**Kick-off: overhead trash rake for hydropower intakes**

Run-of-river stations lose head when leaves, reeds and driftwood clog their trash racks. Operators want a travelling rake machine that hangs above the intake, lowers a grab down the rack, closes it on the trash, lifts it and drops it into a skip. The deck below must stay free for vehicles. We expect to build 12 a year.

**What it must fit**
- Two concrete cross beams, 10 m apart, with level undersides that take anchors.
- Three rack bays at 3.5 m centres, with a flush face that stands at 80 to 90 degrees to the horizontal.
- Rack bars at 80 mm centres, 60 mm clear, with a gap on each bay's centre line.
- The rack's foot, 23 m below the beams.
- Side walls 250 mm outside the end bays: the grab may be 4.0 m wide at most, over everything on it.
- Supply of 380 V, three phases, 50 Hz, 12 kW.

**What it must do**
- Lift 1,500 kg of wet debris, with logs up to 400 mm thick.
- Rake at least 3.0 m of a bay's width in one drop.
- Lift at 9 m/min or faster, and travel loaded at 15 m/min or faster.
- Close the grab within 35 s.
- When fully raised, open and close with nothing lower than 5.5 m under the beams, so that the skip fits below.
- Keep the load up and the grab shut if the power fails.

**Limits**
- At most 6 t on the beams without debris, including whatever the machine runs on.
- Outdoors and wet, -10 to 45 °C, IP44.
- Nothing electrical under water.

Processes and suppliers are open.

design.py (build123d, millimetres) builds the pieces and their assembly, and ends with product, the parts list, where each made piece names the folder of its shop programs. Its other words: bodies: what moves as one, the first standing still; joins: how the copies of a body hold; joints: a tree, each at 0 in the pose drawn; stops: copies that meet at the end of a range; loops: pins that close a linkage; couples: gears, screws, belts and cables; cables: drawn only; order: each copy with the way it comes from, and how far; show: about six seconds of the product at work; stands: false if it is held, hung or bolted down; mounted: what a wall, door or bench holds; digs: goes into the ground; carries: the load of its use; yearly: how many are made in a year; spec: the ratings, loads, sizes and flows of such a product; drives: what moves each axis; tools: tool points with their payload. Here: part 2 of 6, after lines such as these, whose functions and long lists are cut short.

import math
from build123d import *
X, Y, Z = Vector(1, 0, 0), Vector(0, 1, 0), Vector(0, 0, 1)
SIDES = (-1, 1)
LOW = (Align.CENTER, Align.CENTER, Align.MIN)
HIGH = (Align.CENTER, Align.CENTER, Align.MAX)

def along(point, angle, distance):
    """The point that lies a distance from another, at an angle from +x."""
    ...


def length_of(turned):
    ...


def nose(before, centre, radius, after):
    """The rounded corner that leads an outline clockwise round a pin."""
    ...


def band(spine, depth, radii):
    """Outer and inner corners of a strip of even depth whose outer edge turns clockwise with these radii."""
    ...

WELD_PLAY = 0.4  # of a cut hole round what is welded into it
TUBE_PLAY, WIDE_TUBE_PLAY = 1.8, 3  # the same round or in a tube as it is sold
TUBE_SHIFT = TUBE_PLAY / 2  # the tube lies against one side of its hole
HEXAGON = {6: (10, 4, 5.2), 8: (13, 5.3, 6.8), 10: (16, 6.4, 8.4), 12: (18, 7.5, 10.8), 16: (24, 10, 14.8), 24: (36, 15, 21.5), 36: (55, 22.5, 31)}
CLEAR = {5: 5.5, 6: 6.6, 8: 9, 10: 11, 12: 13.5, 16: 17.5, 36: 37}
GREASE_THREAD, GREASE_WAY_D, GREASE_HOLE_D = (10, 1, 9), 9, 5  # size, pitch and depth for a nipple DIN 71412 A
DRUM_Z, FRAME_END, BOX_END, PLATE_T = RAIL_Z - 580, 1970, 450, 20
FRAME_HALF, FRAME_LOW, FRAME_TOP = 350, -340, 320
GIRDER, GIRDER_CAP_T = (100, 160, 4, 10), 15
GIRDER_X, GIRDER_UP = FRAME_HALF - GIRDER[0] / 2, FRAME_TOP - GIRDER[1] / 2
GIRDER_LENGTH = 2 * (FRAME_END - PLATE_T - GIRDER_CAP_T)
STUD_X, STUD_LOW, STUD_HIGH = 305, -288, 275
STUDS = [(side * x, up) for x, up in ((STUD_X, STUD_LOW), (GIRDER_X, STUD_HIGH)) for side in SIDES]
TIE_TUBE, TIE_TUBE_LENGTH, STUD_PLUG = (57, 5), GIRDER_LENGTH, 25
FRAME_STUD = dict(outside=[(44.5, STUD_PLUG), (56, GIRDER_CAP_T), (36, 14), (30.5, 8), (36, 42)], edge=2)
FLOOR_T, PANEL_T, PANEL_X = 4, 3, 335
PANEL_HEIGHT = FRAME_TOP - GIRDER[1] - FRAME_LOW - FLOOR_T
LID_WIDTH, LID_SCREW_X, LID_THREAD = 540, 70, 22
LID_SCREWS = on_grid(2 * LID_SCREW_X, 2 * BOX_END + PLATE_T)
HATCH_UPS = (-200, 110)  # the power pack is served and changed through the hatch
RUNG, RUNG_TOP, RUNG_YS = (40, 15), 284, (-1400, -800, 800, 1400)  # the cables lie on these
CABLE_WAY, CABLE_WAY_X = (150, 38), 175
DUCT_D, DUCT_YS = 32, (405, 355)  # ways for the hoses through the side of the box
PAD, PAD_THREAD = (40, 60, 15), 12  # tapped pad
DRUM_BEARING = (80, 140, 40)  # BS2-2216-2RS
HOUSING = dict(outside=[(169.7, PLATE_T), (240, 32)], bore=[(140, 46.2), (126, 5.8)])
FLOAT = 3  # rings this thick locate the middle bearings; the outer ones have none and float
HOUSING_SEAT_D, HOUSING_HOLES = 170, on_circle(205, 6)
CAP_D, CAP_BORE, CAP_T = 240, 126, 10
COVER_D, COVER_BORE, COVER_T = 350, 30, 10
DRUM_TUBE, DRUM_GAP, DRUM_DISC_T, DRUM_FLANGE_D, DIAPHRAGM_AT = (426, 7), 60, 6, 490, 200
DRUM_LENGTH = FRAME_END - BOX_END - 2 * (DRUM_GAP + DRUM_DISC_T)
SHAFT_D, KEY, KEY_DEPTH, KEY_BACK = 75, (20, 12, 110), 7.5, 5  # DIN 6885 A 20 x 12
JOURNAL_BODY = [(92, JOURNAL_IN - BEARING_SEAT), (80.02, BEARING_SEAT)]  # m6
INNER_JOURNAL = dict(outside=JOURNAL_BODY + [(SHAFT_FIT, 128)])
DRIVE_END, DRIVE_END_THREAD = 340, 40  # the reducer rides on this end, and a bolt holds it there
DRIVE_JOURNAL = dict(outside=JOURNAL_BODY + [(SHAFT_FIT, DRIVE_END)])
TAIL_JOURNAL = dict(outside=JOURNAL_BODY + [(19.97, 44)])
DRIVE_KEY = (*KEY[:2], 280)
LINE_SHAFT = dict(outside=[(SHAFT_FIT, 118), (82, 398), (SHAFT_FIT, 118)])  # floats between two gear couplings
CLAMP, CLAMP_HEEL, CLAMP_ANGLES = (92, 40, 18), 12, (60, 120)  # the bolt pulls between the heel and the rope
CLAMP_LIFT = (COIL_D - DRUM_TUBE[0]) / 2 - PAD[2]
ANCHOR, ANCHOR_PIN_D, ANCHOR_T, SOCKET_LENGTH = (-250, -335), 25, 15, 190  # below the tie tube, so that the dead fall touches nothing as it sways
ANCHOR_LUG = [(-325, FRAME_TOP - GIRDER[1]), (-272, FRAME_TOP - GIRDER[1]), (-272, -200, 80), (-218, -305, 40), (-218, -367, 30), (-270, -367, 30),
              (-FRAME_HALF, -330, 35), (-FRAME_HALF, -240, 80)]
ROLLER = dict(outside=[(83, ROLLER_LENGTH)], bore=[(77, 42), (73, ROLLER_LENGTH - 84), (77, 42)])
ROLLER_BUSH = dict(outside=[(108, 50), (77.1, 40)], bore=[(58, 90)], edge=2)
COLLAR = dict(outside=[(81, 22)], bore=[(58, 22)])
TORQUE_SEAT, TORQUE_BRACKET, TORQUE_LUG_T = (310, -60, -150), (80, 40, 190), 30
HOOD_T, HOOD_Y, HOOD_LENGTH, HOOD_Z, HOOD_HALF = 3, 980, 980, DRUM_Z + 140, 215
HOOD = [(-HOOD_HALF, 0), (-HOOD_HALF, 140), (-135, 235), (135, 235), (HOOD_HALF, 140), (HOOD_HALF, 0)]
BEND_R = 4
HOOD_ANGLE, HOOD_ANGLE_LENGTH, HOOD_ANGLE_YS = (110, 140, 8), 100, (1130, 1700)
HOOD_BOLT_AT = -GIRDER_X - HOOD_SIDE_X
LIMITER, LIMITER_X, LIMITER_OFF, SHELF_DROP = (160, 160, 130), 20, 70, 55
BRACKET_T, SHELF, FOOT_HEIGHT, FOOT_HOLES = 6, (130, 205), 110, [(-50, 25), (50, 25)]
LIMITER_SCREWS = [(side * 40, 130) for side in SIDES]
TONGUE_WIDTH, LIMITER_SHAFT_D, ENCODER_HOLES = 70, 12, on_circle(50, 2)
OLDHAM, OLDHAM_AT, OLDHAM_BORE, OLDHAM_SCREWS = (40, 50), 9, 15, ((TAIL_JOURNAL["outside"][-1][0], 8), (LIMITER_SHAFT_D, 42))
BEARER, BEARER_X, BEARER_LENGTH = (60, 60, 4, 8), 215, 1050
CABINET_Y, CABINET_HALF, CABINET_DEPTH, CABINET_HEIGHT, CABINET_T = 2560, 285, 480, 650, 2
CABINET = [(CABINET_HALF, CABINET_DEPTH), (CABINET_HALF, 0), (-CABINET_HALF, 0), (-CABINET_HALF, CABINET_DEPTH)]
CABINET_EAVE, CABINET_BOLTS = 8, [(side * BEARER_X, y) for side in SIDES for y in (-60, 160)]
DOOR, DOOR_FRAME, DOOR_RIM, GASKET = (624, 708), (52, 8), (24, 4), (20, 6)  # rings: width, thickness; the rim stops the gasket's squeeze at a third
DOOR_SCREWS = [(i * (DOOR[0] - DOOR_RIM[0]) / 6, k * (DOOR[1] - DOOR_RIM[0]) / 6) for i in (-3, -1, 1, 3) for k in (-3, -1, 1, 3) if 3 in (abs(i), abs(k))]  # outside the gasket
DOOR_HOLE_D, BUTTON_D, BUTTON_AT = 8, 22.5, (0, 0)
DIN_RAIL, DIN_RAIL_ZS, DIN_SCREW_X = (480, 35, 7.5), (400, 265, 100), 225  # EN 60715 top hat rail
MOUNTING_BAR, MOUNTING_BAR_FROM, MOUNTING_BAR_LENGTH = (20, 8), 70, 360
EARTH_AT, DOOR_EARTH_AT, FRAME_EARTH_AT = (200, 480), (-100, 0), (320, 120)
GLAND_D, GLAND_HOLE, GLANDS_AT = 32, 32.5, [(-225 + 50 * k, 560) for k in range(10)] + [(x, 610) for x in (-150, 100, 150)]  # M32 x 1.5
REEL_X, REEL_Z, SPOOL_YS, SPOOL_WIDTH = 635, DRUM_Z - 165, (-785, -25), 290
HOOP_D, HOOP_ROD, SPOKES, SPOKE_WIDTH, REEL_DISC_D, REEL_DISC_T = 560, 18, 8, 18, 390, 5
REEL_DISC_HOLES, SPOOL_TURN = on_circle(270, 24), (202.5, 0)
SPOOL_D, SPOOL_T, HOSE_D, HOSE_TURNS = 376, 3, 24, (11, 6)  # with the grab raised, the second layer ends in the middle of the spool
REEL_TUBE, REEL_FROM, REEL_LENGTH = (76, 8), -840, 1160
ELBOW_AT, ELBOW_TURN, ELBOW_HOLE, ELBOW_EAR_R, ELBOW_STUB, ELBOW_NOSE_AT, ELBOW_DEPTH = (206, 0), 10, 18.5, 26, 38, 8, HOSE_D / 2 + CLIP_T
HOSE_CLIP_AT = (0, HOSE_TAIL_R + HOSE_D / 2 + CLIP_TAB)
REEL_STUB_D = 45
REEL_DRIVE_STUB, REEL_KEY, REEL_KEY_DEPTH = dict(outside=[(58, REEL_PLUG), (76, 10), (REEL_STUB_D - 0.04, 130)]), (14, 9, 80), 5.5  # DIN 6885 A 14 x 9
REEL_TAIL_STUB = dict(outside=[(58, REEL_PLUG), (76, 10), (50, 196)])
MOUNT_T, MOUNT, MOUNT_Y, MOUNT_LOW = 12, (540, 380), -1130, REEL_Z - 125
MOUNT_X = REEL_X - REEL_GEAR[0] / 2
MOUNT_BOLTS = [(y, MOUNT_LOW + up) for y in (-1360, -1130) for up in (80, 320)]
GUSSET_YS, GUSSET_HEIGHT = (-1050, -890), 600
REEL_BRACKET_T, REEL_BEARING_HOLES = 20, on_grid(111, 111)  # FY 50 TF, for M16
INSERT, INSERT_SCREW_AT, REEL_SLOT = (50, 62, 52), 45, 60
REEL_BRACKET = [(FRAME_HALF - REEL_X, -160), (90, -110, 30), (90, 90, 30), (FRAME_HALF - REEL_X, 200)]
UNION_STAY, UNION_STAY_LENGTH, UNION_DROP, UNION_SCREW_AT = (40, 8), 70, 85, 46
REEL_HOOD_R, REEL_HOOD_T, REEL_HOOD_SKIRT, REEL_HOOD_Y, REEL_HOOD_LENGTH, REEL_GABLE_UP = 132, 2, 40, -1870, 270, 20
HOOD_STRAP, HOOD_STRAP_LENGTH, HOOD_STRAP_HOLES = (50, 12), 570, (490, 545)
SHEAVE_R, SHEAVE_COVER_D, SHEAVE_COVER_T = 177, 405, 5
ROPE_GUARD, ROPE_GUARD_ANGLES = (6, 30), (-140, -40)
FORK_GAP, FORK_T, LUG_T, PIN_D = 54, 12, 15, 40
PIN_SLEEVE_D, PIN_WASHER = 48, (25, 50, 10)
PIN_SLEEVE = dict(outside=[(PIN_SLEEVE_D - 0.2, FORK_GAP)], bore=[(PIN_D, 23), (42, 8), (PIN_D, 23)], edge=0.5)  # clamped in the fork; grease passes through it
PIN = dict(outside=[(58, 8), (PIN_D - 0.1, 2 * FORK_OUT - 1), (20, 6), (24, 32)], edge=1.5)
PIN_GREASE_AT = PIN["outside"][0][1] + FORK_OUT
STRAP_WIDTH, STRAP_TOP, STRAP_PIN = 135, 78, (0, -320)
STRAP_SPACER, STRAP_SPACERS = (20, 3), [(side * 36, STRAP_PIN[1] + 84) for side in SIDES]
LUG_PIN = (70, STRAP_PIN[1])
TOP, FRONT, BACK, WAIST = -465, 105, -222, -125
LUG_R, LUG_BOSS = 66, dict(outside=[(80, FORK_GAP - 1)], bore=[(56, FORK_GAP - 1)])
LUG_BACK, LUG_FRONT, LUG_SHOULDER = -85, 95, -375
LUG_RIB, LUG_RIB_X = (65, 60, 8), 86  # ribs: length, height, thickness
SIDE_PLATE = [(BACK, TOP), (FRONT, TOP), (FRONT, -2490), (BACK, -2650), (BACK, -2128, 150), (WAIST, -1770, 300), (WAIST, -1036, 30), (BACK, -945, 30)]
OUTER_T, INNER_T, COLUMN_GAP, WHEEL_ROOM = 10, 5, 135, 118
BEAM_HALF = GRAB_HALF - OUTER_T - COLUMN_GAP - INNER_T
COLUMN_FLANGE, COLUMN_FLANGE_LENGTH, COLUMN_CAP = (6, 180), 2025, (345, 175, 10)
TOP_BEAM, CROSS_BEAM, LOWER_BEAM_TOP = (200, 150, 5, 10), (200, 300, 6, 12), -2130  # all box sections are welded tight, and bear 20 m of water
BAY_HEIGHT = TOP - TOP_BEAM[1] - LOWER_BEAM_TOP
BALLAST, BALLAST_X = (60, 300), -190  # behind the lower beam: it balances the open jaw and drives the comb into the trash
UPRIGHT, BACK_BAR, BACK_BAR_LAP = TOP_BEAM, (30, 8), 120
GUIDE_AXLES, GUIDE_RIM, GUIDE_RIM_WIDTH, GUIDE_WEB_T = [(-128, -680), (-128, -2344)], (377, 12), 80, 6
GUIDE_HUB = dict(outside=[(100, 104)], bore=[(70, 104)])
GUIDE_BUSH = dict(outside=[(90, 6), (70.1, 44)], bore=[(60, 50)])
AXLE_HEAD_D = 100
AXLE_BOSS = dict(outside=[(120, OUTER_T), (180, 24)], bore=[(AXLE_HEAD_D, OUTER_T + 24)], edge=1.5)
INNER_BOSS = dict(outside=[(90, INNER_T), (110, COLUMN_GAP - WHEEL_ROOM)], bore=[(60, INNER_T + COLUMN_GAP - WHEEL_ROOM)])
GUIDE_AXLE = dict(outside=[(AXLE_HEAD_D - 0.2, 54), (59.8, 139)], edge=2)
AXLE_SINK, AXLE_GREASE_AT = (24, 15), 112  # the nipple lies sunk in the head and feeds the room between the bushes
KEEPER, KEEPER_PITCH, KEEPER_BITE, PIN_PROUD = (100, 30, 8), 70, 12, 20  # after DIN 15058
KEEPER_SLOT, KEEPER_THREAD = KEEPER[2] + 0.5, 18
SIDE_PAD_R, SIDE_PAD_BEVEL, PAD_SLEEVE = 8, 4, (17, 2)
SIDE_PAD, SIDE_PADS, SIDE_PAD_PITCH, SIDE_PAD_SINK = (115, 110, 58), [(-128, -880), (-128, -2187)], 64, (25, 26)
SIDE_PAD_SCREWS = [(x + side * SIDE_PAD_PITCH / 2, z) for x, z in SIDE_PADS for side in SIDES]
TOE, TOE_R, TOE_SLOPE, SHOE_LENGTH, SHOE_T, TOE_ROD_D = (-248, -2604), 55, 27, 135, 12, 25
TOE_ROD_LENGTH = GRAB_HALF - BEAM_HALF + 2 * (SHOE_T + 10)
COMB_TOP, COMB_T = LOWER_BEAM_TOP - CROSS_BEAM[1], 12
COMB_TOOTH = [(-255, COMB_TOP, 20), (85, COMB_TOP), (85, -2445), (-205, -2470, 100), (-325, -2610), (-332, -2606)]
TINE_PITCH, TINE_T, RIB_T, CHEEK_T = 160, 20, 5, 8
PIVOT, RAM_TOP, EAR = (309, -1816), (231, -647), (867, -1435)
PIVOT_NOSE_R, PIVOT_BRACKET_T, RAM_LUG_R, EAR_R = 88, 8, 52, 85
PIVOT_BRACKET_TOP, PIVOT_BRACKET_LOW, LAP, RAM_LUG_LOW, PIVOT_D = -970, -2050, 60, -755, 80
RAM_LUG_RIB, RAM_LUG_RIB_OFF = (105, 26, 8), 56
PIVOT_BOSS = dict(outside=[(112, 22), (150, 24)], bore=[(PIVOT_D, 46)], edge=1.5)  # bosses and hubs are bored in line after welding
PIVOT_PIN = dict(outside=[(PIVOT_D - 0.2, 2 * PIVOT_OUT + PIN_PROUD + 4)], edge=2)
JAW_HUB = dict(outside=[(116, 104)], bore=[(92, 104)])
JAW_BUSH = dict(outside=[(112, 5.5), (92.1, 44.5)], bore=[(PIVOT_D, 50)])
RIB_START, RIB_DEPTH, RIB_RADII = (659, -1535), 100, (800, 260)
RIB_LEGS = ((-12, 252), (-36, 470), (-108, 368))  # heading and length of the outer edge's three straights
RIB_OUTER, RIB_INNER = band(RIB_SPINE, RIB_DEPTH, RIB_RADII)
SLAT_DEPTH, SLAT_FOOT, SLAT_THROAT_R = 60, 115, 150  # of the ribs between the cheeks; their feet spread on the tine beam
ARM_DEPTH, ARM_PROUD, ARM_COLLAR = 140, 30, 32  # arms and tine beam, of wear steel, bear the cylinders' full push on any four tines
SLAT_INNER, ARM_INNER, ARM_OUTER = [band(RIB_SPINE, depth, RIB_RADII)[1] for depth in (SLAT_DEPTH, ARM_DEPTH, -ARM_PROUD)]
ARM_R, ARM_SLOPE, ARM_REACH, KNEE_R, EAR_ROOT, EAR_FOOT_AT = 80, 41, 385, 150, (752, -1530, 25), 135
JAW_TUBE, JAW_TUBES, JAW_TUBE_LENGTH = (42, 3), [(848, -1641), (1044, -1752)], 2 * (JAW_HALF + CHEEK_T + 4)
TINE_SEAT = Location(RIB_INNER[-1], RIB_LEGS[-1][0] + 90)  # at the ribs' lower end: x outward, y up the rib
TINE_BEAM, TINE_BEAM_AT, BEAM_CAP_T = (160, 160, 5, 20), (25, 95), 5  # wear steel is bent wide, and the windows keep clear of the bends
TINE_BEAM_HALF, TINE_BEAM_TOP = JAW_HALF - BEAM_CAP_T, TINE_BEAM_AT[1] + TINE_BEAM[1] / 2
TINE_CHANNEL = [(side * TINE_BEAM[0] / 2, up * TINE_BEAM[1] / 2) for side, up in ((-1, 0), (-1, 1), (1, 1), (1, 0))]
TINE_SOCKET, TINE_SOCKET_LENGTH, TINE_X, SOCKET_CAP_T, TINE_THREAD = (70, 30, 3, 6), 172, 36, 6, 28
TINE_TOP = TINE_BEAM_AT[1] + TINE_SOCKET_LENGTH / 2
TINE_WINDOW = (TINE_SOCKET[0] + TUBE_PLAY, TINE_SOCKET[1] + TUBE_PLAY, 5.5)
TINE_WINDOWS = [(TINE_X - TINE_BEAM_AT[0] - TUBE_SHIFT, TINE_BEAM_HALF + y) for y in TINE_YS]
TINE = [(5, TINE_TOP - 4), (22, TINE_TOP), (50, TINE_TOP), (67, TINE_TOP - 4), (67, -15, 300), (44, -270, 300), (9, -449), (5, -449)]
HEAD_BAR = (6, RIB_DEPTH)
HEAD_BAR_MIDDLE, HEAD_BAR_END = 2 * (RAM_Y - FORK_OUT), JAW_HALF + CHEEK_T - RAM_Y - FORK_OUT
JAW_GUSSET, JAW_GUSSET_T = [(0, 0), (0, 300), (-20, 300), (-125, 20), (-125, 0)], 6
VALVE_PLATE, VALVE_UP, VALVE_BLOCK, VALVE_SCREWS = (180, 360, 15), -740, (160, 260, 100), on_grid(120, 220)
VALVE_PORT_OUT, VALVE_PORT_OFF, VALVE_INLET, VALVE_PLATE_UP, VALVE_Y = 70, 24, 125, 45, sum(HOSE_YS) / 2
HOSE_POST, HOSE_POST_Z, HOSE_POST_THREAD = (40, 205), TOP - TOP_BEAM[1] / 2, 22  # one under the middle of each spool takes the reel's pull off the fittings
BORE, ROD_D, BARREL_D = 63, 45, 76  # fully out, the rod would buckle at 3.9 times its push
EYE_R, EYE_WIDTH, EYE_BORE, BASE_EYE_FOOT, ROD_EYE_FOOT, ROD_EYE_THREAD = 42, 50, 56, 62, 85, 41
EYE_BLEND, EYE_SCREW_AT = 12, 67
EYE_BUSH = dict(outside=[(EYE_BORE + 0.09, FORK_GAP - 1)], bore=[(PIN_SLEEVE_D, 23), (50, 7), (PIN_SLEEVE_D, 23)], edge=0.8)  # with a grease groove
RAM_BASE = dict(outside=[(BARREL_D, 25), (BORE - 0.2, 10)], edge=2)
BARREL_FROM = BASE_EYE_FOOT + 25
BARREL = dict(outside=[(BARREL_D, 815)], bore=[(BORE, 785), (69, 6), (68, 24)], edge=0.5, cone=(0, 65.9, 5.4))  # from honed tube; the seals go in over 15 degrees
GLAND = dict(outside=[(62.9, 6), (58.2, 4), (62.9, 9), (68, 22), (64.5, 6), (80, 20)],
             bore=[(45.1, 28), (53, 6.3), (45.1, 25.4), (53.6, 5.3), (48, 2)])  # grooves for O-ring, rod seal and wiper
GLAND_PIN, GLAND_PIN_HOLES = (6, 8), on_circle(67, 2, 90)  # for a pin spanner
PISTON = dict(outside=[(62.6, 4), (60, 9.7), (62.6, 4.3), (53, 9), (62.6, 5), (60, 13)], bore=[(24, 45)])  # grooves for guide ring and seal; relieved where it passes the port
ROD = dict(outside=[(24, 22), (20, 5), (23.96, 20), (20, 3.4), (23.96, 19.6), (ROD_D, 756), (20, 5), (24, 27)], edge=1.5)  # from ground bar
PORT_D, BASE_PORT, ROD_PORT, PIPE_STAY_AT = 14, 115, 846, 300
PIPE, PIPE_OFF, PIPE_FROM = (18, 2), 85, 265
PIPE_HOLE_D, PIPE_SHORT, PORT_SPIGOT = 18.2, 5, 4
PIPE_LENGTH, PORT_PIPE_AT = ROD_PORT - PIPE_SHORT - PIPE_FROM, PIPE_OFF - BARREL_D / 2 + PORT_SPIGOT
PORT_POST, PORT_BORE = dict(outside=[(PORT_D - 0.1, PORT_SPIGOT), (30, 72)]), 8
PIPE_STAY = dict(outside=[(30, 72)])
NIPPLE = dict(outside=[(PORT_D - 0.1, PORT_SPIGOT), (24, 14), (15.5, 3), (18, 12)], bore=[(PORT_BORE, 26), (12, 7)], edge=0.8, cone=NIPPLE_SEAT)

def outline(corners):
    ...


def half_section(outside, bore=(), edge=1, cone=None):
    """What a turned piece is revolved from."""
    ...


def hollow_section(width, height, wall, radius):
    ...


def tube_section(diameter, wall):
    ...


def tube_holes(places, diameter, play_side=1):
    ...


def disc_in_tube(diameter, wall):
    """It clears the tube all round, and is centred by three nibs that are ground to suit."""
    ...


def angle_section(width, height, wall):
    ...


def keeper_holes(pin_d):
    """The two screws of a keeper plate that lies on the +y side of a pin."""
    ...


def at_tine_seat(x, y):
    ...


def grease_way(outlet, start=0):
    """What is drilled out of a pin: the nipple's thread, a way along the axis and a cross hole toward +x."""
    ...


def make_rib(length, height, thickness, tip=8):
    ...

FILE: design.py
def make_middle_plate():
    with BuildPart() as piece:
        with BuildSketch():
            with Locations((0, FRAME_TOP)):
                Rectangle(2 * FRAME_HALF, FRAME_TOP - FRAME_LOW - FLOOR_T, align=(Align.CENTER, Align.MAX))
            with Locations(*[(side * GIRDER_X, GIRDER_UP) for side in SIDES]):
                Rectangle(*GIRDER[:2], mode=Mode.SUBTRACT)
            with Locations(*[(side * CABLE_WAY_X, FRAME_TOP) for side in SIDES]):
                Rectangle(*CABLE_WAY, align=(Align.CENTER, Align.MAX), mode=Mode.SUBTRACT)
        extrude(amount=PLATE_T)
        Hole(HOUSING_SEAT_D / 2)
        with Locations(*HOUSING_HOLES):
            Hole(CLEAR[12] / 2)
        extrude(tube_holes(STUDS[:2], TIE_TUBE[0]), PLATE_T, mode=Mode.SUBTRACT)
        with Locations(*[Plane((side * LID_SCREW_X, FRAME_TOP, PLATE_T / 2), z_dir=Y) for side in SIDES]):
            Hole(4, LID_THREAD)
        with Locations(*[Plane((-FRAME_HALF, up, PLATE_T / 2), z_dir=-X) for up in HATCH_UPS]):
            Hole(4, LID_THREAD)
    return piece.part


def make_girder():
    with BuildPart() as piece:
        extrude(hollow_section(*GIRDER), GIRDER_LENGTH)
    return piece.part


def make_girder_cap():
    with BuildPart() as piece:
        with BuildSketch():
            RectangleRounded(*GIRDER[:2], GIRDER[3])
        extrude(amount=GIRDER_CAP_T)
        with Locations((0, STUD_HIGH - GIRDER_UP)):
            Hole((FRAME_STUD["outside"][1][0] + WELD_PLAY) / 2)
    return piece.part


def make_tie_tube():
    with BuildPart() as piece:
        extrude(tube_section(*TIE_TUBE), TIE_TUBE_LENGTH)
    return piece.part


def make_frame_stud():
    with BuildPart() as piece:
        revolve(half_section(**FRAME_STUD), Axis.Z)
    return piece.part


def make_box_floor():
    with BuildPart() as piece:
        with BuildSketch():
            RectangleRounded(2 * FRAME_HALF, 2 * (BOX_END + PLATE_T), 3)
        extrude(amount=FLOOR_T)
    return piece.part


def make_box_panel(length):
    with BuildPart() as piece:
        with BuildSketch():
            Rectangle(length, PANEL_HEIGHT, align=(Align.CENTER, Align.MIN))
            with Locations((0, PANEL_HEIGHT - 130)), GridLocations(260, 30, 3, 4):
                SlotOverall(180, 8, mode=Mode.SUBTRACT)  # vents for the pump motor
        extrude(amount=PANEL_T)
    return piece.part


def make_box_side():
    with BuildPart() as piece:
        add(make_box_panel(2 * BOX_END))
        with Locations(*[(y, REEL_Z - DRUM_Z - FRAME_LOW - FLOOR_T) for y in DUCT_YS]):
            Hole(DUCT_D / 2)
    return piece.part


def make_box_hatch():
    with BuildPart() as piece:
        add(make_box_panel(2 * (BOX_END + PLATE_T + 5)))
        with Locations(*[(side * (BOX_END + PLATE_T / 2), up - FRAME_LOW) for side in SIDES for up in HATCH_UPS]):
            Hole(CLEAR[10] / 2)
    return piece.part


def make_box_lid():
    with BuildPart() as piece:
        with BuildSketch():
            RectangleRounded(LID_WIDTH, 2 * (BOX_END + PLATE_T + 10), 10)
        extrude(amount=PANEL_T)
        with Locations(*LID_SCREWS):
            Hole(CLEAR[10] / 2)
    return piece.part


def make_bolt_pad():
    with BuildPart() as piece:
        with BuildSketch():
            RectangleRounded(*PAD[:2], 5)
        extrude(amount=PAD[2])
        Hole(PAD_THREAD / 2)
    return piece.part


def make_cable_rung():
    with BuildPart() as piece:
        Box(*RUNG, 2 * (FRAME_HALF - GIRDER[0]), align=LOW)
    return piece.part


def make_anchor_lug():
    with BuildPart() as piece:
        extrude(outline(ANCHOR_LUG), ANCHOR_T)
        with Locations(ANCHOR):
            Hole(ANCHOR_PIN_D / 2)
        extrude(tube_holes(STUDS[:1], TIE_TUBE[0]), ANCHOR_T, mode=Mode.SUBTRACT)
    return piece.part


def make_bearer():
    with BuildPart() as piece:
        extrude(hollow_section(*BEARER), BEARER_LENGTH)
    return piece.part


def make_torque_bracket():
    with BuildPart() as piece:
        Box(*TORQUE_BRACKET, align=LOW)
        with Locations(Plane.XZ), Locations((0, -TORQUE_SEAT[2])):
            Hole(12)
    return piece.part


def make_rope_roller():
    with BuildPart() as piece:
        revolve(half_section(**ROLLER), Axis.Z)
    return piece.part


def make_roller_bush():
    with BuildPart() as piece:
        revolve(half_section(**ROLLER_BUSH), Axis.Z)
    return piece.part


def make_roller_collar():
    with BuildPart() as piece:
        revolve(half_section(**COLLAR), Axis.Z)
        with Locations(Plane((0, 0, length_of(COLLAR) / 2), z_dir=X)):
            Cylinder(5, 60, align=LOW, mode=Mode.SUBTRACT)
    return piece.part


# ================================================================ drums
def make_drum_barrel():
    with BuildPart() as piece:
        extrude(tube_section(*DRUM_TUBE), DRUM_LENGTH)
    return piece.part


def make_drum_flange():
    with BuildPart() as piece:
        Cylinder(DRUM_FLANGE_D / 2, DRUM_DISC_T, align=LOW)
        Hole((JOURNAL_BODY[0][0] + WELD_PLAY) / 2)
    return piece.part


def make_drum_diaphragm():
    with BuildPart() as piece:
        extrude(disc_in_tube(*DRUM_TUBE), DRUM_DISC_T)
        Hole((JOURNAL_BODY[0][0] + WELD_PLAY) / 2)
    return piece.part


def key_seat(shaft_d, key, depth, at):
    """The floor of a keyway on a shaft's +x side."""
    with BuildSketch(Plane((shaft_d / 2 - depth, 0, at), x_dir=Z, z_dir=X)) as sketch:
        SlotOverall(key[2], key[0])
    return sketch.sketch


def key_at(shaft, key):
    return length_of(shaft) - KEY_BACK - key[2] / 2


def make_inner_journal():
    with BuildPart() as piece:
        revolve(half_section(**INNER_JOURNAL), Axis.Z)
        extrude(key_seat(SHAFT_D, KEY, KEY_DEPTH, key_at(INNER_JOURNAL, KEY)), KEY[1], mode=Mode.SUBTRACT)
    return piece.part


def make_drive_journal():
    with BuildPart() as piece:
        revolve(half_section(**DRIVE_JOURNAL), Axis.Z)
        extrude(key_seat(SHAFT_D, DRIVE_KEY, KEY_DEPTH, key_at(DRIVE_JOURNAL, DRIVE_KEY)), KEY[1], mode=Mode.SUBTRACT)
        with Locations((0, 0, length_of(DRIVE_JOURNAL))):
            Hole(8, DRIVE_END_THREAD)
    return piece.part


def make_tail_journal():
    with BuildPart() as piece:
        revolve(half_section(**TAIL_JOURNAL), Axis.Z)
    return piece.part


def make_line_shaft():
    with BuildPart() as piece:
        revolve(half_section(**LINE_SHAFT), Axis.Z)
        for at in (KEY_BACK + KEY[2] / 2, key_at(LINE_SHAFT, KEY)):
            extrude(key_seat(SHAFT_D, KEY, KEY_DEPTH, at), KEY[1], mode=Mode.SUBTRACT)
    return piece.part


def make_bearing_housing():
    with BuildPart() as piece:
        revolve(half_section(**HOUSING), Axis.Z)
        with Locations(*HOUSING_HOLES):
            Hole(6)
    return piece.part


def make_locating_ring():
    with BuildPart() as piece:
        Cylinder(DRUM_BEARING[1] / 2 - 0.2, FLOAT, align=LOW)
        Hole(CAP_BORE / 2)
    return piece.part


def make_bearing_cap():
    with BuildPart() as piece:
        Cylinder(CAP_D / 2, CAP_T, align=LOW)
        Hole(CAP_BORE / 2)
        with Locations(*HOUSING_HOLES):
            Hole(CLEAR[12] / 2)
    return piece.part


def make_bearing_cover():
    with BuildPart() as piece:
        Cylinder(COVER_D / 2, COVER_T, align=LOW)
        Hole(COVER_BORE / 2)
        with Locations(*HOUSING_HOLES):
            Hole(CLEAR[12] / 2)
        with Locations(*FOOT_HOLES):
            Hole(4)
    return piece.part


def make_rope_clamp():
    with BuildPart() as piece:
        with Locations((-PAD[1] / 2, 0)):
            Box(*CLAMP, align=(Align.MIN, Align.CENTER, Align.MIN))
        with Locations((CLAMP_HEEL - PAD[1] / 2, 0)):
            Box(*CLAMP[:2], CLAMP_LIFT, align=(Align.MIN, Align.CENTER, Align.MIN), mode=Mode.SUBTRACT)
        Hole(CLEAR[12] / 2)
    return piece.part


# ================================================================ limiter bracket, hoods, cabinet
def shaft_slot():
    """Lets the limiter's shaft in from above."""
    with BuildSketch() as sketch:
        SlotCenterPoint((0, FOOT_HEIGHT / 2), (0, 0), LIMITER_SHAFT_D + 4)
    return sketch.sketch


def make_limiter_foot():
    with BuildPart() as piece:
        with BuildSketch(), Locations((0, -SHELF_DROP - 2 * BRACKET_T)):
            RectangleRounded(SHELF[0], FOOT_HEIGHT, 4, align=(Align.CENTER, Align.MIN))
        extrude(amount=BRACKET_T)
        Hole(OLDHAM[0] / 2 + 3)
        with Locations(*FOOT_HOLES):
            Hole(CLEAR[8] / 2)
    return piece.part


def make_limiter_shelf():
    with BuildPart() as piece:
        extrude(outline([(-SHELF[0] / 2, 0), (SHELF[0] / 2, 0), (SHELF[0] / 2, SHELF[1], 20), (-SHELF[0] / 2, SHELF[1], 20)]), BRACKET_T)
        with Locations(*LIMITER_SCREWS):
            Hole(CLEAR[8] / 2)
    return piece.part


def make_encoder_tongue():
    with BuildPart() as piece:
        with BuildSketch():
            Circle(TONGUE_WIDTH / 2)
            Rectangle(TONGUE_WIDTH, SHELF_DROP + BRACKET_T, align=(Align.CENTER, Align.MAX))
        extrude(amount=BRACKET_T)
        extrude(shaft_slot(), BRACKET_T, mode=Mode.SUBTRACT)
        with Locations(*ENCODER_HOLES):
            Hole(2.5)
    return piece.part


def make_motor_hood():
    outer, inner = band(HOOD, HOOD_T, [BEND_R + HOOD_T] * 4)
    with BuildPart() as piece:
        extrude(outline(outer + inner[::-1]), HOOD_LENGTH)
    return piece.part


def make_motor_hood_gable():
    outer, _ = band(HOOD, HOOD_T, [BEND_R + HOOD_T] * 4)
    with BuildPart() as piece:
        extrude(outline(outer), HOOD_T)
    return piece.part


def make_hood_angle():
    with BuildPart() as piece:
        extrude(angle_section(*HOOD_ANGLE), HOOD_ANGLE_LENGTH)
        with Locations(Plane.XZ), Locations((HOOD_BOLT_AT, HOOD_ANGLE_LENGTH / 2)):
            Hole(CLEAR[12] / 2)
    return piece.part


def make_cabinet_shell():
    outer, inner = band(CABINET, CABINET_T, [BEND_R + CABINET_T] * 2)
    with BuildPart() as piece:
        extrude(outline(outer + inner[::-1]), CABINET_HEIGHT)
        with Locations(Plane.XZ):
            with Locations(*GLANDS_AT):
                Hole(GLAND_HOLE / 2)
            with Locations(EARTH_AT):
                Hole(CLEAR[6] / 2)
    return piece.part


def make_mounting_bar():
    with BuildPart() as piece:
        Box(*MOUNTING_BAR, MOUNTING_BAR_LENGTH, align=LOW)
        with Locations(Plane.XZ), Locations(*[(0, up - MOUNTING_BAR_FROM) for up in DIN_RAIL_ZS]):
            Hole(2.5)
    return piece.part


def make_cabinet_roof():
    with BuildPart() as piece:
        with BuildSketch(), Locations((0, -CABINET_EAVE / 2)):
            RectangleRounded(2 * (CABINET_HALF + CABINET_EAVE), CABINET_DEPTH + CABINET_EAVE, 5)
        extrude(amount=CABINET_T)
    return piece.part


def make_cabinet_floor():
    with BuildPart() as piece:
        add(make_cabinet_roof())
        with Locations(*CABINET_BOLTS):
            Hole(CLEAR[12] / 2)
    return piece.part


def make_cabinet_door():
    with BuildPart() as piece:
        with BuildSketch():
            RectangleRounded(*DOOR, 6)
        extrude(amount=CABINET_T)
        with Locations(*DOOR_SCREWS):
            Hole(DOOR_HOLE_D / 2)
        with Locations(BUTTON_AT):
            Hole(BUTTON_D / 2)
        with Locations(DOOR_EARTH_AT):
            Hole(CLEAR[6] / 2)
    return piece.part


def door_ring(width, inset=0):
    with BuildSketch() as sketch:
        RectangleRounded(*[size - 2 * inset for size in DOOR], 6)
        RectangleRounded(*[size - 2 * (inset + width) for size in DOOR], 6, mode=Mode.SUBTRACT)
    return sketch.sketch


def make_door_frame():
    with BuildPart() as piece:
        extrude(door_ring(DOOR_FRAME[0]), DOOR_FRAME[1])
        with Locations(*DOOR_SCREWS):
            Hole(3)
    return piece.part


def make_door_rim():
    with BuildPart() as piece:
        extrude(door_ring(DOOR_RIM[0]), DOOR_RIM[1])
        with Locations(*DOOR_SCREWS):
            Hole(DOOR_HOLE_D / 2)
    return piece.part


def make_door_gasket():
    """Self-adhesive closed-cell foam, drawn at its free thickness."""
    with BuildPart() as piece:
        extrude(door_ring(GASKET[0], DOOR_RIM[0] + 4), GASKET[1])
    return piece.part


# ================================================================ hose reel
def make_reel_shaft():
    with BuildPart() as piece:
        extrude(tube_section(*REEL_TUBE), REEL_LENGTH)
    return piece.part


def make_reel_drive_stub():
    with BuildPart() as piece:
        revolve(half_section(**REEL_DRIVE_STUB), Axis.Z)
        extrude(key_seat(REEL_STUB_D, REEL_KEY, REEL_KEY_DEPTH, key_at(REEL_DRIVE_STUB, REEL_KEY)), REEL_KEY[1], mode=Mode.SUBTRACT)
    return piece.part


def make_reel_tail_stub():
    with BuildPart() as piece:
        revolve(half_section(**REEL_TAIL_STUB), Axis.Z)
    return piece.part


def make_reel_spider():
    with BuildPart() as piece:
        with BuildSketch():
            Circle(REEL_DISC_D / 2)
            with PolarLocations(HOOP_D / 4, SPOKES):
                Rectangle(HOOP_D / 2, SPOKE_WIDTH)
            Circle(HOOP_D / 2 - HOOP_ROD, mode=Mode.INTERSECT)
        extrude(amount=REEL_DISC_T)
        extrude(tube_holes([(0, 0)], REEL_TUBE[0]), REEL_DISC_T, mode=Mode.SUBTRACT)
        with Locations(*REEL_DISC_HOLES):
            Hole(7)
    return piece.part


def make_feed_spider():
    with BuildPart() as piece:
        add(make_reel_spider())
        with Locations(ELBOW_AT):
            Cylinder(ELBOW_EAR_R, REEL_DISC_T, align=LOW)
            Hole(ELBOW_HOLE / 2)
        with Locations(HOSE_CLIP_AT):
            Hole(CLEAR[6] / 2)
    return piece.part


def make_reel_hoop():
    with BuildPart() as piece:
        Torus((HOOP_D - HOOP_ROD) / 2, HOOP_ROD / 2)
    return piece.part


def make_spool_barrel():
    with BuildPart() as piece:
        extrude(tube_section(SPOOL_D, SPOOL_T), SPOOL_WIDTH)
    return piece.part


def make_reel_mount():
    with BuildPart() as piece:
        with BuildSketch():
            RectangleRounded(*MOUNT, 15, align=(Align.CENTER, Align.MIN))
        extrude(amount=MOUNT_T)
        with Locations(*[(y - MOUNT_Y, z - MOUNT_LOW) for y, z in MOUNT_BOLTS]):
            Hole(CLEAR[16] / 2)
    return piece.part


def make_reel_gusset():
    width = MOUNT_X - MOUNT_T - FRAME_HALF
    with BuildPart() as piece:
        extrude(outline([(30, 0), (width, 0), (width, GUSSET_HEIGHT - 70, 20), (width / 2, GUSSET_HEIGHT - 25, 20), (0, GUSSET_HEIGHT), (0, 80)]), MOUNT_T)
    return piece.part


def make_reel_bracket():
    with BuildPart() as piece:
        extrude(outline(REEL_BRACKET), REEL_BRACKET_T)
        with BuildSketch():
            SlotCenterPoint((REEL_SLOT, 0), (0, 0), REEL_SLOT)
        extrude(amount=REEL_BRACKET_T, mode=Mode.SUBTRACT)
        with Locations(*REEL_BEARING_HOLES):
            Hole(8)
    return piece.part


def make_union_stay():
    with BuildPart() as piece:
        Box(*UNION_STAY, UNION_STAY_LENGTH, align=LOW)
        with Locations(Plane.XZ), Locations((0, UNION_SCREW_AT)):
            Hole(CLEAR[10] / 2)
    return piece.part


def make_reel_hood():
    with BuildPart() as piece:
        with BuildSketch():
            add(tube_section(2 * REEL_HOOD_R, REEL_HOOD_T))
            Rectangle(2 * REEL_HOOD_R, REEL_HOOD_R, align=(Align.CENTER, Align.MAX), mode=Mode.SUBTRACT)
            with GridLocations(2 * REEL_HOOD_R - REEL_HOOD_T, 0, 2, 1):
                Rectangle(REEL_HOOD_T, REEL_HOOD_SKIRT, align=(Align.CENTER, Align.MAX))
        extrude(amount=REEL_HOOD_LENGTH)
    return piece.part


def make_reel_hood_gable():
    with BuildPart() as piece:
        with BuildSketch():
            Circle(REEL_HOOD_R)
            with Locations((0, REEL_GABLE_UP)):
                Rectangle(3 * REEL_HOOD_R, 2 * REEL_HOOD_R, align=(Align.CENTER, Align.MAX), mode=Mode.SUBTRACT)
        extrude(amount=HOOD_T)
    return piece.part


def make_hood_strap():
    with BuildPart() as piece:
        Box(*HOOD_STRAP, HOOD_STRAP_LENGTH, align=LOW)
        with Locations(Plane.XZ), Locations(*[(0, at) for at in HOOD_STRAP_HOLES]):
            Hole(CLEAR[8] / 2)
    return piece.part


# ================================================================ sheave blocks and grab frame
def make_sheave_cover():
    with BuildPart() as piece:
        Cylinder(SHEAVE_COVER_D / 2, SHEAVE_COVER_T, align=LOW)
        Hole(30)
    return piece.part


def make_block_strap():
    with BuildPart() as piece:
        with BuildSketch():
            half = STRAP_WIDTH / 2
            add(outline([(-half, STRAP_PIN[1]), (half, STRAP_PIN[1]), (half, STRAP_TOP, 6), (-half, STRAP_TOP, 6)]))
            with Locations(STRAP_PIN):
                Circle(half)
        extrude(amount=FORK_T)
        with Locations((0, 0), STRAP_PIN):
            Hole(PIN_D / 2)
        with Locations(*STRAP_SPACERS):
            Hole(CLEAR[12] / 2)
    return piece.part


def make_strap_spacer():
    with BuildPart() as piece:
        extrude(tube_section(*STRAP_SPACER), FORK_GAP)
    return piece.part


def make_rope_guard():
    """Welded to one cover under the sheave, it keeps a slack rope in its groove"""
    with BuildPart() as piece:
        Box(*ROPE_GUARD, FORK_GAP - 2 * SHEAVE_COVER_T, align=LOW)
    return piece.part


def make_pin():
    with BuildPart() as piece:
        revolve(half_section(**PIN), Axis.Z)
        add(grease_way(PIN_GREASE_AT), mode=Mode.SUBTRACT)
    return piece.part


def make_pin_sleeve():
    with BuildPart() as piece:
        revolve(half_section(**PIN_SLEEVE), Axis.Z)
        with Locations(Plane((0, 0, FORK_GAP / 2), z_dir=X)):
            Cylinder(GREASE_HOLE_D / 2, PIN_SLEEVE_D, align=LOW, mode=Mode.SUBTRACT)
    return piece.part


def make_lifting_lug():
    shoulder, front = (LUG_BACK, LUG_SHOULDER, 30), (LUG_FRONT, TOP)
    with BuildPart() as piece:
        extrude(outline([(LUG_BACK, TOP), shoulder, nose(shoulder, LUG_PIN, LUG_R, front), front]), LUG_T)
        with Locations(LUG_PIN):
            Hole((LUG_BOSS["outside"][0][0] + WELD_PLAY) / 2)
    return piece.part


def make_lifting_lug_rib():
    return make_rib(*LUG_RIB)


def make_cylinder_lug_rib():
    return make_rib(*RAM_LUG_RIB)


def make_lug_boss():
    with BuildPart() as piece:
        revolve(half_section(**LUG_BOSS), Axis.Z)
    return piece.part


def make_outer_side_plate():
    with BuildPart() as piece:
        extrude(outline(SIDE_PLATE), OUTER_T)
        with Locations(*GUIDE_AXLES):
            Hole((AXLE_BOSS["outside"][0][0] + WELD_PLAY) / 2)
        with Locations(*SIDE_PAD_SCREWS):
            Hole(6)
    return piece.part


def make_inner_side_plate():
    with BuildPart() as piece:
        extrude(outline(SIDE_PLATE), INNER_T)
        with Locations(*GUIDE_AXLES):
            Hole((INNER_BOSS["outside"][0][0] + WELD_PLAY) / 2)
    return piece.part


def make_column_flange():
    with BuildPart() as piece:
        Box(*COLUMN_FLANGE, COLUMN_FLANGE_LENGTH, align=LOW)
    return piece.part


def make_column_cap():
    with BuildPart() as piece:
        with BuildSketch():
            RectangleRounded(*COLUMN_CAP[:2], 5)
        extrude(amount=COLUMN_CAP[2])
    return piece.part


def make_top_beam():
    with BuildPart() as piece:
        extrude(hollow_section(*TOP_BEAM), 2 * BEAM_HALF)
    return piece.part


def make_cross_beam():
    with BuildPart() as piece:
        extrude(hollow_section(*CROSS_BEAM), 2 * BEAM_HALF)
    return piece.part


def make_ballast_bar():
    with BuildPart() as piece:
        Box(*BALLAST, 2 * BEAM_HALF, align=LOW)
    return piece.part


def make_upright():
    with BuildPart() as piece:
        extrude(hollow_section(*UPRIGHT), BAY_HEIGHT)
    return piece.part


def make_back_bar():
    with BuildPart() as piece:
        Box(*BACK_BAR, BAY_HEIGHT + 2 * BACK_BAR_LAP, align=LOW)
    return piece.part


def make_comb_tooth():
    with BuildPart() as piece:
        extrude(outline(COMB_TOOTH), COMB_T)
    return piece.part


def make_toe_rod():
    with BuildPart() as piece:
        Cylinder(TOE_ROD_D / 2, TOE_ROD_LENGTH, align=LOW)
    return piece.part


def make_toe_shoe():
    with BuildPart() as piece:
        with BuildSketch():
            Circle(TOE_R)
            Rectangle(SHOE_LENGTH, 2 * TOE_R, align=(Align.MIN, Align.CENTER))
        extrude(amount=SHOE_T)
        Hole((TOE_ROD_D + WELD_PLAY) / 2)
    return piece.part


def make_axle_boss():
    with BuildPart() as piece:
        revolve(half_section(**AXLE_BOSS), Axis.Z)
        with Locations((0, 0, length_of(AXLE_BOSS))), Locations(*keeper_holes(AXLE_HEAD_D)):
            Hole(5, KEEPER_THREAD)
    return piece.part


def make_inner_boss():
    with BuildPart() as piece:
        revolve(half_section(**INNER_BOSS), Axis.Z)
    return piece.part


def keeper_slot(pin_d):
    with BuildSketch(Plane.XY.offset(PIN_PROUD - KEEPER_SLOT + 0.25)) as sketch:
        with Locations((0, pin_d / 2 - KEEPER_BITE - 0.2)):
            Rectangle(pin_d, pin_d / 2, align=(Align.CENTER, Align.MIN))
    return sketch.sketch


def make_guide_axle():
    with BuildPart() as piece:
        revolve(half_section(**GUIDE_AXLE), Axis.Z)
        extrude(keeper_slot(AXLE_HEAD_D), KEEPER_SLOT, mode=Mode.SUBTRACT)
        Cylinder(AXLE_SINK[0] / 2, AXLE_SINK[1], align=LOW, mode=Mode.SUBTRACT)
        add(grease_way(AXLE_GREASE_AT, AXLE_SINK[1]), mode=Mode.SUBTRACT)
    return piece.part

def make_keeper_plate():
    with BuildPart() as piece:
        with BuildSketch():
            RectangleRounded(*KEEPER[:2], 3)
        extrude(amount=KEEPER[2])
        with GridLocations(KEEPER_PITCH, 0, 2, 1):
            Hole(CLEAR[10] / 2)
    return piece.part


def make_guide_wheel_rim():
    with BuildPart() as piece:
        extrude(tube_section(*GUIDE_RIM), GUIDE_RIM_WIDTH)
    return piece.part


def make_guide_wheel_web():
    with BuildPart() as piece:
        extrude(disc_in_tube(*GUIDE_RIM), GUIDE_WEB_T)
        Hole((GUIDE_HUB["outside"][0][0] + WELD_PLAY) / 2)
    return piece.part


def make_guide_wheel_hub():
    with BuildPart() as piece:
        revolve(half_section(**GUIDE_HUB), Axis.Z)
    return piece.part


def make_guide_bush():
    with BuildPart() as piece:
        revolve(half_section(**GUIDE_BUSH), Axis.Z)
    return piece.part


def make_side_pad():
    with BuildPart() as piece:
        with BuildSketch():
            RectangleRounded(*SIDE_PAD[:2], SIDE_PAD_R)
        extrude(amount=SIDE_PAD[2])
        chamfer(piece.edges().group_by(Axis.Z)[-1], SIDE_PAD_BEVEL)
        with Locations((0, 0, SIDE_PAD[2])), GridLocations(SIDE_PAD_PITCH, 0, 2, 1):
            CounterBoreHole(CLEAR[16] / 2, SIDE_PAD_SINK[0] / 2, SIDE_PAD_SINK[1])
    return piece.part


def make_pad_sleeve():
    """Takes the screw's clamping force off the plastic"""
    with BuildPart() as piece:
        extrude(tube_section(*PAD_SLEEVE), SIDE_PAD[2] - SIDE_PAD_SINK[1])
    return piece.part


def make_pivot_bracket():
    top, low = (FRONT, PIVOT_BRACKET_TOP), (FRONT, PIVOT_BRACKET_LOW)
    with BuildPart() as piece:
        extrude(outline([(FRONT - LAP, top[1]), top, nose(top, PIVOT, PIVOT_NOSE_R, low), low, (FRONT - LAP, low[1])]), PIVOT_BRACKET_T)
        with Locations(PIVOT):
            Hole((PIVOT_BOSS["outside"][0][0] + WELD_PLAY) / 2)
    return piece.part


def make_pivot_boss():
    with BuildPart() as piece:
        revolve(half_section(**PIVOT_BOSS), Axis.Z)
        with Locations((0, 0, length_of(PIVOT_BOSS))), Locations(*keeper_holes(PIVOT_D)):
            Hole(5, KEEPER_THREAD)
    return piece.part


def make_pivot_pin():
    with BuildPart() as piece:
        revolve(half_section(**PIVOT_PIN), Axis.Z)
        extrude(keeper_slot(PIVOT_D), KEEPER_SLOT, mode=Mode.SUBTRACT)
    return piece.part


def make_cylinder_lug():
    top, low = (FRONT, TOP - TOP_BEAM[3]), (FRONT, RAM_LUG_LOW)
    with BuildPart() as piece:
        extrude(outline([top, nose(top, RAM_TOP, RAM_LUG_R, low), low]), FORK_T)
        with Locations(RAM_TOP):
            Hole(PIN_D / 2)
    return piece.part


def make_valve_plate():
    with BuildPart() as piece:
        with BuildSketch(), Locations((0, VALVE_PLATE_UP)):
            RectangleRounded(*VALVE_PLATE[:2], 10)
        extrude(amount=VALVE_PLATE[2])
        with Locations(*VALVE_SCREWS):
            Hole(6)
    return piece.part


def make_hose_post():
    with BuildPart() as piece:
        Cylinder(HOSE_POST[0] / 2, HOSE_POST[1], align=LOW)
        with Locations((0, 0, HOSE_POST[1])):
            Hole(6, HOSE_POST_THREAD)
    return piece.part


# ================================================================ jaw
def make_jaw_rib():
    foot = [at_tine_seat(x, TINE_BEAM_TOP) for x in (RIB_DEPTH, RIB_DEPTH - SLAT_FOOT)]
    with BuildPart() as piece:
        extrude(outline(RIB_OUTER[:-1] + foot + [(*SLAT_INNER[2][:2], SLAT_THROAT_R)] + SLAT_INNER[1::-1]), RIB_T)
        extrude(tube_holes(JAW_TUBES, JAW_TUBE[0], -1), RIB_T, mode=Mode.SUBTRACT)
    return piece.part


def make_jaw_cheek():
    with BuildPart() as piece:
        extrude(outline(RIB_OUTER + RIB_INNER[::-1]), CHEEK_T)
        extrude(tube_holes(JAW_TUBES, JAW_TUBE[0], -1), CHEEK_T, mode=Mode.SUBTRACT)
    return piece.part


def make_jaw_arm():
    upper, lower = along(PIVOT, ARM_SLOPE + 90, ARM_R), along(PIVOT, ARM_SLOPE - 90, ARM_R)
    ear_foot = (*along(ARM_OUTER[1], RIB_LEGS[1][0], EAR_FOOT_AT), 40)
    inside, below = [middle - size / 2 - ARM_COLLAR for middle, size in zip(TINE_BEAM_AT, TINE_BEAM)]
    collar = [(*at_tine_seat(x, below), ARM_COLLAR) for x in (RIB_DEPTH + ARM_PROUD, inside)]
    throat = along(ARM_INNER[2], RIB_LEGS[1][0], (inside + ARM_DEPTH - RIB_DEPTH) / math.sin(math.radians(RIB_LEGS[1][0] - RIB_LEGS[2][0])))
    with BuildPart() as piece:
        with BuildSketch():
            add(outline([upper, (*along(upper, ARM_SLOPE, ARM_REACH), KNEE_R), EAR_ROOT, nose(EAR_ROOT, EAR, EAR_R, ear_foot), ear_foot,
                         ARM_OUTER[2], *collar, (*throat, ARM_INNER[2][2]), ARM_INNER[1], (*ARM_INNER[0], ARM_R), lower]))
            with Locations(PIVOT):
                Circle(ARM_R + 2)
            with Locations(TINE_SEAT * Pos(*TINE_BEAM_AT) * Pos(-TUBE_SHIFT, 0)):
                RectangleRounded(TINE_BEAM[0] + TUBE_PLAY, TINE_BEAM[1] + WIDE_TUBE_PLAY, TINE_BEAM[3] - 1, mode=Mode.SUBTRACT)
        extrude(amount=FORK_T)
        extrude(tube_holes(JAW_TUBES, JAW_TUBE[0], -1), FORK_T, mode=Mode.SUBTRACT)
        with Locations(PIVOT):
            Hole((JAW_HUB["outside"][0][0] + WELD_PLAY) / 2)
        with Locations(EAR):
            Hole(PIN_D / 2)
    return piece.part


def make_jaw_hub():
    with BuildPart() as piece:
        revolve(half_section(**JAW_HUB), Axis.Z)
        with Locations(Plane((0, 0, length_of(JAW_HUB) / 2), z_dir=Y)):
            Cylinder(GREASE_THREAD[0] / 2, ARM_R, align=LOW, mode=Mode.SUBTRACT)
    return piece.part


def make_jaw_bush():
    with BuildPart() as piece:
        revolve(half_section(**JAW_BUSH), Axis.Z)
    return piece.part


def make_jaw_tube():
    with BuildPart() as piece:
        extrude(tube_section(*JAW_TUBE), JAW_TUBE_LENGTH)
    return piece.part


def make_jaw_tube_cap():
    with BuildPart() as piece:
        Cylinder(JAW_TUBE[0] / 2, BEAM_CAP_T, align=LOW)
    return piece.part


def make_tine_beam():
    """One of the two channels that are welded edge to edge."""
    outer, inner = band(TINE_CHANNEL, TINE_BEAM[2], [TINE_BEAM[3]] * 2)
    with BuildPart() as piece:
        extrude(outline(outer + inner[::-1]), 2 * TINE_BEAM_HALF)
        with BuildSketch(Plane.XZ), Locations(*TINE_WINDOWS):
            RectangleRounded(*TINE_WINDOW)
        extrude(amount=TINE_BEAM[1], both=True, mode=Mode.SUBTRACT)
    return piece.part


def make_beam_cap():
    with BuildPart() as piece:
        with BuildSketch():
            RectangleRounded(*TINE_BEAM[:2], TINE_BEAM[3])
        extrude(amount=BEAM_CAP_T)
    return piece.part


def make_tine_socket():
    with BuildPart() as piece:
        extrude(hollow_section(*TINE_SOCKET), TINE_SOCKET_LENGTH)
    return piece.part


def make_socket_cap():
    with BuildPart() as piece:
        with BuildSketch():
            RectangleRounded(*TINE_SOCKET[:2], TINE_SOCKET[3])
        extrude(amount=SOCKET_CAP_T)
        Hole(CLEAR[12] / 2)
    return piece.part


def make_middle_head_bar():
    with BuildPart() as piece:
        Box(*HEAD_BAR, HEAD_BAR_MIDDLE, align=LOW)
    return piece.part


def make_end_head_bar():
    with BuildPart() as piece:
        Box(*HEAD_BAR, HEAD_BAR_END, align=LOW)
    return piece.part


def make_jaw_gusset():
    with BuildPart() as piece:
        extrude(outline(JAW_GUSSET), JAW_GUSSET_T)
    return piece.part


def make_tine():
    with BuildPart() as piece:
        extrude(outline(TINE), TINE_T)
        with Locations(Plane((TINE_X, TINE_TOP, TINE_T / 2), z_dir=Y)):
            Hole(6, TINE_THREAD)
    return piece.part


# ================================================================ cylinders
def eye_section(foot):
    with BuildSketch() as sketch:
        Circle(EYE_R)
        Rectangle(foot, EYE_WIDTH, align=(Align.MIN, Align.CENTER))
        fillet(sketch.vertices().filter_by_position(Axis.X, 1, EYE_R), EYE_BLEND)
        Circle(EYE_BORE / 2, mode=Mode.SUBTRACT)
    return sketch.sketch


def make_base_eye():
    with BuildPart() as piece:
        extrude(eye_section(BASE_EYE_FOOT), EYE_WIDTH)
    return piece.part


def make_rod_eye():
    with BuildPart() as piece:
        extrude(eye_section(ROD_EYE_FOOT), EYE_WIDTH)
        with Locations(Plane((ROD_EYE_FOOT, 0, EYE_WIDTH / 2), z_dir=X)):
            Hole(12, ROD_EYE_THREAD)
        with Locations(Plane((EYE_SCREW_AT, EYE_WIDTH / 2, EYE_WIDTH / 2), z_dir=Y)):
            Hole(4, EYE_WIDTH / 2)
    return piece.part


def make_eye_bush():
    with BuildPart() as piece:
        revolve(half_section(**EYE_BUSH), Axis.Z)
    return piece.part


def make_cylinder_base():
    with BuildPart() as piece:
        revolve(half_section(**RAM_BASE), Axis.Z)
    return piece.part


def make_cylinder_barrel():
    with BuildPart() as piece:
        revolve(half_section(**BARREL), Axis.Z)
        with Locations(*[Plane((0, 0, at - BARREL_FROM), z_dir=X) for at in (BASE_PORT, ROD_PORT)]):
            Cylinder(PORT_D / 2, BARREL_D, align=LOW, mode=Mode.SUBTRACT)
    return piece.part


def make_cylinder_head():
    with BuildPart() as piece:
        revolve(half_section(**GLAND), Axis.Z)
        with Locations((0, 0, length_of(GLAND))), Locations(*GLAND_PIN_HOLES):
            Hole(GLAND_PIN[0] / 2, GLAND_PIN[1])
            with Locations((0, 0, -GLAND_PIN[1])):
                Cone(0, GLAND_PIN[0] / 2, 0.3 * GLAND_PIN[0], align=HIGH, mode=Mode.SUBTRACT)
    return piece.part


def make_piston():
    with BuildPart() as piece:
        revolve(half_section(**PISTON), Axis.Z)
    return piece.part


def make_piston_rod():
    with BuildPart() as piece:
        revolve(half_section(**ROD), Axis.Z)
    return piece.part


def make_port_post():
    with BuildPart() as piece:
        revolve(half_section(**PORT_POST), Axis.Z)
        Cylinder(PORT_BORE / 2, PORT_PIPE_AT, align=LOW, mode=Mode.SUBTRACT)
        with Locations(Plane((-PIPE_SHORT, 0, PORT_PIPE_AT), z_dir=X)):
            Cylinder(PIPE_HOLE_D / 2, 30, align=LOW, mode=Mode.SUBTRACT)
    return piece.part


def make_pipe_stay():
    with BuildPart() as piece:
        revolve(half_section(**PIPE_STAY), Axis.Z)
        with Locations(Plane((0, 0, PIPE_OFF - BARREL_D / 2), z_dir=X)):
            Hole(PIPE_HOLE_D / 2)
    return piece.part


def make_oil_pipe():
    with BuildPart() as piece:
        extrude(tube_section(*PIPE), PIPE_LENGTH)
    return piece.part


def make_port_nipple():
    with BuildPart() as piece:
        revolve(half_section(**NIPPLE), Axis.Z)
    return piece.part


# ================================================================ bought parts, drawn simply
def hexagon(size):
    with BuildSketch() as sketch:
        RegularPolygon(HEXAGON[size][0] / 2, 6, major_radius=False)
    return sketch.sketch


def make_bolt(size, length):
    with BuildPart() as piece:
        extrude(hexagon(size), HEXAGON[size][1])
        Cylinder(size / 2, length, align=HIGH)
    return piece.part


def make_cap_screw(size, length):
    with BuildPart() as piece:
        Cylinder({5: 8.5, 12: 18}[size] / 2, size, align=LOW)
        Cylinder(size / 2, length, align=HIGH)
        with BuildSketch(Plane.XY.offset(size)):
            RegularPolygon((size - 1) / 2, 6, major_radius=False)
        extrude(amount=-0.55 * size, mode=Mode.SUBTRACT)
    return piece.part


def make_set_screw(size, length):
    with BuildPart() as piece:
        Cylinder(size / 2, length, align=HIGH)
        with BuildSketch():
            RegularPolygon(size / 4, 6, major_radius=False)
        extrude(amount=-0.4 * size, mode=Mode.SUBTRACT)
    return piece.part


def make_nut(size):
    with BuildPart() as piece:
        extrude(hexagon(size), HEXAGON[size][2])
        Hole(size / 2)
    return piece.part


def make_ring(bore, diameter, width):
    with BuildPart() as piece:
        Cylinder(diameter / 2, width, align=LOW)
        Hole(bore / 2)
    return piece.part


def make_circlip(bore, diameter, width):
    with BuildPart() as piece:
        add(make_ring(bore, diameter, width))
        Box(diameter, diameter / 6, width, align=(Align.MIN, Align.CENTER, Align.MIN), mode=Mode.SUBTRACT)
    return piece.part


def make_inner_ring(bore, diameter, width):
    return make_ring(bore, bore + (diameter - bore) / 3, width)


def make_outer_ring(bore, diameter, width):
    return make_ring(bore + (diameter - bore) / 3 + 0.1, diameter, width)


def make_roller_inner_ring(bore, diameter, width):
    """With its rollers as one band, which holds the outer ring endwise."""
    with BuildPart() as piece:
        add(make_inner_ring(bore, diameter, width))
        with Locations((0, 0, 4)):
            add(make_ring(bore, diameter - 16, width - 8))
    return piece.part


def make_roller_outer_ring(bore, diameter, width):
    with BuildPart() as piece:
        add(make_outer_ring(bore, diameter, width))
        with Locations((0, 0, width / 2)):
            Cylinder(diameter / 2 - 7.95, width - 7.9, mode=Mode.SUBTRACT)
    return piece.part


def make_o_ring(bore, cord):
    with BuildPart() as piece:
        Torus((bore + cord) / 2, cord / 2)
    return piece.part


def make_key(width, height, length):
    with BuildPart() as piece:
        with BuildSketch():
            SlotOverall(length, width)
        extrude(amount=height)
    return piece.part


def make_round_part(**steps):
    with BuildPart() as piece:
        revolve(half_section(**steps), Axis.Z)
    return piece.part
